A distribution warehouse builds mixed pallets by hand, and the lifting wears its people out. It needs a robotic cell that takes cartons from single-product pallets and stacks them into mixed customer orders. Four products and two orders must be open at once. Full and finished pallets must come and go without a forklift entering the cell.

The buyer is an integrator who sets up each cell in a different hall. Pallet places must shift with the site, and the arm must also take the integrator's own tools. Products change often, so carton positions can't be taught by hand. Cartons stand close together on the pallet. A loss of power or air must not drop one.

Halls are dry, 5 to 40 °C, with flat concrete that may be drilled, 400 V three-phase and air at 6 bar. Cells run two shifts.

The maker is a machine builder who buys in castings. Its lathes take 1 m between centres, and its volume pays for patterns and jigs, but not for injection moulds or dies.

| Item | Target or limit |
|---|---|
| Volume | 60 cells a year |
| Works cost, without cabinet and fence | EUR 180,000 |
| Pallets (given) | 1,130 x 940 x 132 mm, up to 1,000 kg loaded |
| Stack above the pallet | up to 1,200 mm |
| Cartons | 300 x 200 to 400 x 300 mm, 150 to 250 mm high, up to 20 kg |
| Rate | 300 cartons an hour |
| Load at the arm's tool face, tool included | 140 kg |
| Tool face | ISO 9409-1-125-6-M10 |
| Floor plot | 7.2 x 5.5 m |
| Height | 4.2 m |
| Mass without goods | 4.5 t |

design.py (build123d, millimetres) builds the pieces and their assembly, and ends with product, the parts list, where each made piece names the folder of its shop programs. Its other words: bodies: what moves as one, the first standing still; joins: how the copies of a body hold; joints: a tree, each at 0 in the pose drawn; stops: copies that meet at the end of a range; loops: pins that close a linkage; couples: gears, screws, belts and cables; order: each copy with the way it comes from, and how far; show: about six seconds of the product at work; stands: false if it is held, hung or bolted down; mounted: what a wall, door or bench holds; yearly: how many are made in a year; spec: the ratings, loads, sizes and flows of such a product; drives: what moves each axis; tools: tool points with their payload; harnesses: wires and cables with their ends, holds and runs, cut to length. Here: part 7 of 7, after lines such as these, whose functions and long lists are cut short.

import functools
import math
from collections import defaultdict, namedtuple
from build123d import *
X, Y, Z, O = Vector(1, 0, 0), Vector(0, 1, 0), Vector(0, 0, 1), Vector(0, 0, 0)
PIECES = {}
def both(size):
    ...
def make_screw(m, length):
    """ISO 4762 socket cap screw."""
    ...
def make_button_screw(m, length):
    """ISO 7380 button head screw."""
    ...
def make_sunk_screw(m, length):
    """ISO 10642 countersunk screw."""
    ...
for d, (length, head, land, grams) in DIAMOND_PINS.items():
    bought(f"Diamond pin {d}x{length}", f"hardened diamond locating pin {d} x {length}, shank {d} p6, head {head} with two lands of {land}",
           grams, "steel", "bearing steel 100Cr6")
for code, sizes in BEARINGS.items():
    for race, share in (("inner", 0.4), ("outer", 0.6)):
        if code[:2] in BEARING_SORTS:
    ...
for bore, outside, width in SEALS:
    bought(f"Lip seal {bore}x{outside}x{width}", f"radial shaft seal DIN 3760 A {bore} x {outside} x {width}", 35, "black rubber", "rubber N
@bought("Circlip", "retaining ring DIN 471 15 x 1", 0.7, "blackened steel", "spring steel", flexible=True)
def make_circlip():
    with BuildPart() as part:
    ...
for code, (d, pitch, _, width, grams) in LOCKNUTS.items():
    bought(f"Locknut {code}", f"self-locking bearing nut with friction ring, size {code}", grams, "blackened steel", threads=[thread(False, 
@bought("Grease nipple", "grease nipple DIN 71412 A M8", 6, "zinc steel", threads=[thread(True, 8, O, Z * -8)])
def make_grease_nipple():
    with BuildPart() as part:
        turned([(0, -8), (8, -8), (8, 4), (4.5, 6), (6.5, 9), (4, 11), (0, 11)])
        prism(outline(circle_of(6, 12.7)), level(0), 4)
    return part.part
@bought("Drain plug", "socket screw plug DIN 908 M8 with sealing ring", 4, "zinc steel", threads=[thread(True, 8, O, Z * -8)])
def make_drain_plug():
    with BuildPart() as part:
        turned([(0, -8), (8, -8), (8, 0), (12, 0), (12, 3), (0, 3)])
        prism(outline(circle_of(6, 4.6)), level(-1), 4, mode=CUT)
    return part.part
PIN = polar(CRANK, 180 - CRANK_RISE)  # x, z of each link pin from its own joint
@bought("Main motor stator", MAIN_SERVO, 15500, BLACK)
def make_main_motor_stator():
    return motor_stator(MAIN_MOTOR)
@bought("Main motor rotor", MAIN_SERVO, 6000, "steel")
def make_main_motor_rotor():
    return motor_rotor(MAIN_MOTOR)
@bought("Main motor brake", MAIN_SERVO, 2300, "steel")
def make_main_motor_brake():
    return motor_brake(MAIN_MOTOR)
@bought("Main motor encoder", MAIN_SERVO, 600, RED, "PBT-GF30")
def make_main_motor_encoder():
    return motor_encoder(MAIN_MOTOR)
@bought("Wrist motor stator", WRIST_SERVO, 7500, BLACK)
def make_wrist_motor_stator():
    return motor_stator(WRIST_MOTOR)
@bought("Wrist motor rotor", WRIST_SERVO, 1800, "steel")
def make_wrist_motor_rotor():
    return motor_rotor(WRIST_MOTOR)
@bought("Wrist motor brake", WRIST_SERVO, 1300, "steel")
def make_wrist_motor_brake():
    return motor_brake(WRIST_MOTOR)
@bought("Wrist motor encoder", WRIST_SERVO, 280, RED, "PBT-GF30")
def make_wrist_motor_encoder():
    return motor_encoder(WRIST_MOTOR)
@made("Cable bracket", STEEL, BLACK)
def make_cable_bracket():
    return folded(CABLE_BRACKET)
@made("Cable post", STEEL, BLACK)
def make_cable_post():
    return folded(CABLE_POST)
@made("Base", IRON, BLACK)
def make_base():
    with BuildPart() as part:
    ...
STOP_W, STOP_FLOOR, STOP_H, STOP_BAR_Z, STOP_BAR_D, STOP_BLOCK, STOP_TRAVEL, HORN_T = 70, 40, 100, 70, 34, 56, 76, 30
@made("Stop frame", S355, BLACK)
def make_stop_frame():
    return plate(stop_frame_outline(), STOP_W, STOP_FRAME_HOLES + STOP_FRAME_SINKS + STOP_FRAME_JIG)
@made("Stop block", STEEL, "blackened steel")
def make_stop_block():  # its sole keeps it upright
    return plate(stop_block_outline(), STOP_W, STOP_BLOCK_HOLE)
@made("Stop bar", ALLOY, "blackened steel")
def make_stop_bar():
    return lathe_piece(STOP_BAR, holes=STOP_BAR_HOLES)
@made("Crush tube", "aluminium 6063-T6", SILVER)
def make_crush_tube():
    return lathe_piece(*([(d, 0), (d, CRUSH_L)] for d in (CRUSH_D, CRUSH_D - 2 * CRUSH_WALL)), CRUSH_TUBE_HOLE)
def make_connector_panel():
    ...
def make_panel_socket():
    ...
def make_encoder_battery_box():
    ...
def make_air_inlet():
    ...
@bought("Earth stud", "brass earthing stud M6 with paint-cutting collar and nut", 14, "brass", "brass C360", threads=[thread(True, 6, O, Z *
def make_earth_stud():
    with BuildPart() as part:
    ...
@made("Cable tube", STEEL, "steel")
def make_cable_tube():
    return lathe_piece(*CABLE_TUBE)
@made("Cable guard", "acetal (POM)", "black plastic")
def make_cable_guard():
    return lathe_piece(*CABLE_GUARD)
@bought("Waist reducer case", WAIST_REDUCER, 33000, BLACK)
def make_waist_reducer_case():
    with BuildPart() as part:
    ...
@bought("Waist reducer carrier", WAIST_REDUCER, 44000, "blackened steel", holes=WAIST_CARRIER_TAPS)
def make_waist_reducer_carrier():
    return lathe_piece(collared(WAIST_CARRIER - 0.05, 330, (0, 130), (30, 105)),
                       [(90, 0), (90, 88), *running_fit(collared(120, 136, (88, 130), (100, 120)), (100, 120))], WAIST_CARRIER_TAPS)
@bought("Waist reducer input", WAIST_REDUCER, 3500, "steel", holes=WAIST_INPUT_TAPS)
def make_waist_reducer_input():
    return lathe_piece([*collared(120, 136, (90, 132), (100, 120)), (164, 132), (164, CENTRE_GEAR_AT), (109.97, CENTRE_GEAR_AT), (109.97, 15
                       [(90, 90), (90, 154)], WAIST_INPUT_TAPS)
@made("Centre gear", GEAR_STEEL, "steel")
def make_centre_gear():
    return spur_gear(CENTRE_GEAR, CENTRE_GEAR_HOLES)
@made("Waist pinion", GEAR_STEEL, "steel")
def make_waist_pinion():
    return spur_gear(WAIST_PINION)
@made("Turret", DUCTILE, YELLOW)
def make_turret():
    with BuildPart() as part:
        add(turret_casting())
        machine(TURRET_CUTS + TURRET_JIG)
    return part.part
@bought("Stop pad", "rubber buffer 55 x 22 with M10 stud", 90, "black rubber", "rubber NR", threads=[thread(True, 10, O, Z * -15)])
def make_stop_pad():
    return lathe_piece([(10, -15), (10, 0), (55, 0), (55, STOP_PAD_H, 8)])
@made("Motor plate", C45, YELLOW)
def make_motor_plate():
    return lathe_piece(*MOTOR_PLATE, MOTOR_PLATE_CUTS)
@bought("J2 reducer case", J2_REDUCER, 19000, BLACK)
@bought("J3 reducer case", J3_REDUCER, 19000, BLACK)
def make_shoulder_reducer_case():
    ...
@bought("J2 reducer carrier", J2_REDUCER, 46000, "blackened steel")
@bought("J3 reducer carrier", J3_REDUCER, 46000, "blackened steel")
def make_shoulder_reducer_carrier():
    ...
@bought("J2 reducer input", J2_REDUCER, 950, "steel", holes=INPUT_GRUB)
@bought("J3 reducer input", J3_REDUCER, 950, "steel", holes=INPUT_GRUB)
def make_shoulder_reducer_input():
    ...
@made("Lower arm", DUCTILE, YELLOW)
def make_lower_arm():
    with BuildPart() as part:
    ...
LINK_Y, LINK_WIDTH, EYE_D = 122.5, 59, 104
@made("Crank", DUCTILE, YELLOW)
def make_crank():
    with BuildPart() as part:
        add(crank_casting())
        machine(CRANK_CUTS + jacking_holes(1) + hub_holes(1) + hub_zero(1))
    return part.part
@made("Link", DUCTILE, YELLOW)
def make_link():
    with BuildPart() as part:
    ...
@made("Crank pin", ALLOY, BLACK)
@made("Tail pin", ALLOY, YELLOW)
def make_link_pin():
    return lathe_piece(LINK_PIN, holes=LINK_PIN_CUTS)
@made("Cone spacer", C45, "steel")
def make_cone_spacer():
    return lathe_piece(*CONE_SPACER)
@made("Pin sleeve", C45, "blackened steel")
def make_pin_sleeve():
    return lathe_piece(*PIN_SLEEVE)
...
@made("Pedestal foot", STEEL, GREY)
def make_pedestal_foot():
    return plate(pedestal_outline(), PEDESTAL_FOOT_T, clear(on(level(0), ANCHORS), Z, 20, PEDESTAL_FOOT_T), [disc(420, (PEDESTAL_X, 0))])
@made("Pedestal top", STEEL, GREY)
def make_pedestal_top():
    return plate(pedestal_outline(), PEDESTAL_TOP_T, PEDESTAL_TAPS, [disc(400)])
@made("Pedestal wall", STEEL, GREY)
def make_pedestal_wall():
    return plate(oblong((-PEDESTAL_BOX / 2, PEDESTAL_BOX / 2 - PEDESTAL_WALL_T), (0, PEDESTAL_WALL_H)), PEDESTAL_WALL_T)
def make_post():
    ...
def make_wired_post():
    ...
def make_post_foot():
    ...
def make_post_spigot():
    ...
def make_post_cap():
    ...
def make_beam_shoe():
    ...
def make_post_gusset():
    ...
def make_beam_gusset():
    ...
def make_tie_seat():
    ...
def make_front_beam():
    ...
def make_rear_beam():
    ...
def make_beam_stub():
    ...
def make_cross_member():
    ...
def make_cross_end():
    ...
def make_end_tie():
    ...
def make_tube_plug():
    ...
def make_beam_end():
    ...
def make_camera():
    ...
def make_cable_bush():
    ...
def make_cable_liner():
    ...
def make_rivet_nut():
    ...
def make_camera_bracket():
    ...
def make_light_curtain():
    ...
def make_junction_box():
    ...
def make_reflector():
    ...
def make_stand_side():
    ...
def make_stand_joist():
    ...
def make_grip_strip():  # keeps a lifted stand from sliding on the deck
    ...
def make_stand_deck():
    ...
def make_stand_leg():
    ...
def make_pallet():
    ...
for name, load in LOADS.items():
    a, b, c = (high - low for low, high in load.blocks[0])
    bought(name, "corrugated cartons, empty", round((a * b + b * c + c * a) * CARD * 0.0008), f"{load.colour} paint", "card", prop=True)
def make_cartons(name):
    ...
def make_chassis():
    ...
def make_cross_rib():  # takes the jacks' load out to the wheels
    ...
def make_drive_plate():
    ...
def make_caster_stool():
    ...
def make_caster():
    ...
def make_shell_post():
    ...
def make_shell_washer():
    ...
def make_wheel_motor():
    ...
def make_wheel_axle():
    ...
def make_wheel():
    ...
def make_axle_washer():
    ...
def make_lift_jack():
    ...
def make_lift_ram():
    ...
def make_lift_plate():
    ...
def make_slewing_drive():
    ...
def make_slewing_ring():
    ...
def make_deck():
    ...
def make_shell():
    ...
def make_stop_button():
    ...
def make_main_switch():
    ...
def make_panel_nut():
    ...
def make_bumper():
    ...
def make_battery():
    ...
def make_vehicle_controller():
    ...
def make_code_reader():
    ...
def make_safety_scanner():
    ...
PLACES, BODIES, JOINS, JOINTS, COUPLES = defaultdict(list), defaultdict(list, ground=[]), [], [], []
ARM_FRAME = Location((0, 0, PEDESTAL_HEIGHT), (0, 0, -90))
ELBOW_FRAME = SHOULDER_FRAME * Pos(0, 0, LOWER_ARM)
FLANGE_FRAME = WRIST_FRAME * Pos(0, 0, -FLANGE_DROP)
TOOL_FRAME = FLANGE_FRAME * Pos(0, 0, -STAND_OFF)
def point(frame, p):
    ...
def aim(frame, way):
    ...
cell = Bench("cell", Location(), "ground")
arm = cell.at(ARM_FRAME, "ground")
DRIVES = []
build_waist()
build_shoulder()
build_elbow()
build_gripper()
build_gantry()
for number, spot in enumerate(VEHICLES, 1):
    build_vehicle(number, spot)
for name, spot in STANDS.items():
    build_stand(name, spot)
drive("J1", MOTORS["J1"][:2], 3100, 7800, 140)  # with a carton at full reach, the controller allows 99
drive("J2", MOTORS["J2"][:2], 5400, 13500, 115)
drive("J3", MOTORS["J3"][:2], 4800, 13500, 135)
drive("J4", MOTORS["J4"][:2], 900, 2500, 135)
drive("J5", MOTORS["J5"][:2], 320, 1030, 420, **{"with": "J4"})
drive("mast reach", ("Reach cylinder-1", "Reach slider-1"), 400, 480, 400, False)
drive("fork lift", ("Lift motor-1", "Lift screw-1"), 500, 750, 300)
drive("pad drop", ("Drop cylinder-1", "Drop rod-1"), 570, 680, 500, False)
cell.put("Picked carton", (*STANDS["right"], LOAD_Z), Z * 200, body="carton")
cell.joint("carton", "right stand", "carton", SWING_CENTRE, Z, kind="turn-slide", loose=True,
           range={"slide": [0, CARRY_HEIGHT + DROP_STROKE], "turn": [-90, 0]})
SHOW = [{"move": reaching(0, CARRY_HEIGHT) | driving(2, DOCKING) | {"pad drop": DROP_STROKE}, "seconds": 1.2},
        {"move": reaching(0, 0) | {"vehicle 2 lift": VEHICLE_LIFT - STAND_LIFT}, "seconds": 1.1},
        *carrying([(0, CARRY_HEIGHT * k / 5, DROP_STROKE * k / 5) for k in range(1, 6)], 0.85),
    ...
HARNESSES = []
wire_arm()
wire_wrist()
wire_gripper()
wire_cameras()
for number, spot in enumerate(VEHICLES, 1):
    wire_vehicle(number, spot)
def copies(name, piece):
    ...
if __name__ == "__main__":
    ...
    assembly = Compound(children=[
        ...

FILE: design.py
        *copies("Board cover", make_board_cover()),  # Board cover
        *copies("Connector panel", make_connector_panel()),  # Connector panel
        *copies("Panel socket", make_panel_socket()),  # Panel socket
        *copies("Encoder battery box", make_encoder_battery_box()),  # Encoder battery box
        *copies("Air inlet", make_air_inlet()),  # Air inlet
        *copies("Screw M6x16", make_screw(6, 16)),  # Screw M6x16
        *copies("Post cap", make_post_cap()),  # Post cap
        *copies("Post foot", make_post_foot()),  # Post foot
        *copies("Post spigot", make_post_spigot()),  # Post spigot
        *copies("Post", make_post()),  # Post
        *copies("Post gusset", make_post_gusset()),  # Post gusset
        *copies("Tie seat", make_tie_seat()),  # Tie seat
        *copies("Light curtain", make_light_curtain()),  # Light curtain
        *copies("Screw M5x10", make_screw(5, 10)),  # Screw M5x10
        *copies("Sunk screw M8x16", make_sunk_screw(8, 16)),  # Sunk screw M8x16
        *copies("Wired post", make_wired_post()),  # Wired post
        *copies("Front beam", make_front_beam()),  # Front beam
        *copies("Beam stub", make_beam_stub()),  # Beam stub
        *copies("Beam end", make_beam_end()),  # Beam end
        *copies("Beam shoe", make_beam_shoe()),  # Beam shoe
        *copies("Beam gusset", make_beam_gusset()),  # Beam gusset
        *copies("Rivet nut", make_rivet_nut()),  # Rivet nut
        *copies("Screw M12x30", make_screw(12, 30)),  # Screw M12x30
        *copies("Rear beam", make_rear_beam()),  # Rear beam
        *copies("End tie", make_end_tie()),  # End tie
        *copies("Tube plug", make_tube_plug()),  # Tube plug
        *copies("Screw M12x20", make_screw(12, 20)),  # Screw M12x20
        *copies("Cable liner", make_cable_liner()),  # Cable liner
        *copies("Cross member", make_cross_member()),  # Cross member
        *copies("Cross end", make_cross_end()),  # Cross end
        *copies("Camera", make_camera()),  # Camera
        *copies("Camera bracket", make_camera_bracket()),  # Camera bracket
        *copies("Screw M8x16", make_screw(8, 16)),  # Screw M8x16
        *copies("Cable bush", make_cable_bush()),  # Cable bush
        *copies("Junction box", make_junction_box()),  # Junction box
        *copies("Reflector", make_reflector()),  # Reflector
        *copies("Chassis", make_chassis()),  # Chassis
        *copies("Drive plate", make_drive_plate()),  # Drive plate
        *copies("Cross rib", make_cross_rib()),  # Cross rib
        *copies("Caster stool", make_caster_stool()),  # Caster stool
        *copies("Shell post", make_shell_post()),  # Shell post
        *copies("Caster", make_caster()),  # Caster
        *copies("Wheel motor", make_wheel_motor()),  # Wheel motor

        *copies("Wheel axle", make_wheel_axle()),  # Wheel axle
        *copies("Wheel", make_wheel()),  # Wheel
        *copies("Axle washer", make_axle_washer()),  # Axle washer
        *copies("Lift jack", make_lift_jack()),  # Lift jack
        *copies("Lift ram", make_lift_ram()),  # Lift ram
        *copies("Battery", make_battery()),  # Battery
        *copies("Screw M6x12", make_screw(6, 12)),  # Screw M6x12
        *copies("Vehicle controller", make_vehicle_controller()),  # Vehicle controller
        *copies("Code reader", make_code_reader()),  # Code reader
        *copies("Safety scanner", make_safety_scanner()),  # Safety scanner
        *copies("Bumper", make_bumper()),  # Bumper
        *copies("Lift plate", make_lift_plate()),  # Lift plate
        *copies("Slewing drive", make_slewing_drive()),  # Slewing drive
        *copies("Slewing ring", make_slewing_ring()),  # Slewing ring
        *copies("Button screw M10x30", make_button_screw(10, 30)),  # Button screw M10x30
        *copies("Shell", make_shell()),  # Shell
        *copies("Stop button", make_stop_button()),  # Stop button
        *copies("Panel nut", make_panel_nut()),  # Panel nut
        *copies("Main switch", make_main_switch()),  # Main switch
        *copies("Shell washer", make_shell_washer()),  # Shell washer
        *copies("Button screw M6x12", make_button_screw(6, 12)),  # Button screw M6x12
        *copies("Deck", make_deck()),  # Deck
        *copies("Sunk screw M10x30", make_sunk_screw(10, 30)),  # Sunk screw M10x30
        *copies("Stand side", make_stand_side()),  # Stand side
        *copies("Stand joist", make_stand_joist()),  # Stand joist
        *copies("Stand leg", make_stand_leg()),  # Stand leg
        *copies("Stand deck", make_stand_deck()),  # Stand deck
        *copies("Grip strip", make_grip_strip()),  # Grip strip
        *copies("Pallet", make_pallet()),  # Pallet
        *copies("Order B rose", make_cartons("Order B rose")),  # Order B rose
        *copies("Order B purple", make_cartons("Order B purple")),  # Order B purple
        *copies("Order B teal", make_cartons("Order B teal")),  # Order B teal
        *copies("Order B pink", make_cartons("Order B pink")),  # Order B pink
        *copies("Order B yellow", make_cartons("Order B yellow")),  # Order B yellow
        *copies("Order B lilac", make_cartons("Order B lilac")),  # Order B lilac
        *copies("Order B small", make_cartons("Order B small")),  # Order B small
        *copies("Order B orange", make_cartons("Order B orange")),  # Order B orange
        *copies("Order B side", make_cartons("Order B side")),  # Order B side
        *copies("Order B blue", make_cartons("Order B blue")),  # Order B blue
        *copies("Order B green", make_cartons("Order B green")),  # Order B green
        *copies("Order B top", make_cartons("Order B top")),  # Order B top
        *copies("Order A violet", make_cartons("Order A violet")),  # Order A violet
        *copies("Order A blue", make_cartons("Order A blue")),  # Order A blue
        *copies("Order A rose", make_cartons("Order A rose")),  # Order A rose
        *copies("Order A sky", make_cartons("Order A sky")),  # Order A sky
        *copies("Order A top", make_cartons("Order A top")),  # Order A top
        *copies("Teal cartons", make_cartons("Teal cartons")),  # Teal cartons
        *copies("Rose cartons", make_cartons("Rose cartons")),  # Rose cartons
        *copies("Green cartons", make_cartons("Green cartons")),  # Green cartons
        *copies("Blue cartons", make_cartons("Blue cartons")),  # Blue cartons
        *copies("Picked carton", make_cartons("Picked carton")),  # Picked carton
    ])

product = {
    "name": "Mixed-case picking cell with a five-axis palletizing arm",
    "yearly": 60,
    "pieces": PIECES,
    "bodies": dict(BODIES),
    "joins": JOINS,
    "joints": JOINTS,
    "loops": [{"between": ["link", "forearm"], "at": list(point(ELBOW_FRAME, (PIN[0], LINK_Y, PIN[1]))), "axis": list(aim(ARM_FRAME, Y))}],
    "couples": COUPLES,
    "stops": [{"joint": "waist stop", "at": at, "between": ["Stop block-1", f"Crush tube-{k}"]} for k, at in enumerate(both(STOP_TRAVEL), 1)],
    "drives": DRIVES,
    "tools": [{"on": "Tool flange-1", "at": list(FLANGE_FRAME.position), "payload_kg": 140}],
    "harnesses": HARNESSES,
    "order": cell.steps,
    "show": SHOW,
    "stands": False,
    "mounted": ["Pedestal foot-1", *(f"Post foot-{k}" for k in range(1, 5))],
    "spec": {
        "grams": 3800000,
        "loads": [{"on": "Fork-1", "newtons": 400, "way": [0, 0, -1]}, {"on": "Stand deck-2", "newtons": 10000, "way": [0, 0, -1]}],
        "flows": [{"of": "air", "bar": 0.8, "bore": 5,  # below the room's pressure
                   "in": list(point(TOOL_FRAME, (*CUPS[3], TRAY_TOP + PAD_Z))),
                   "out": list(point(TOOL_FRAME, (*EJECTOR_AT, TRAY_TOP + PLENUM_H + 20)))}],
    },
}
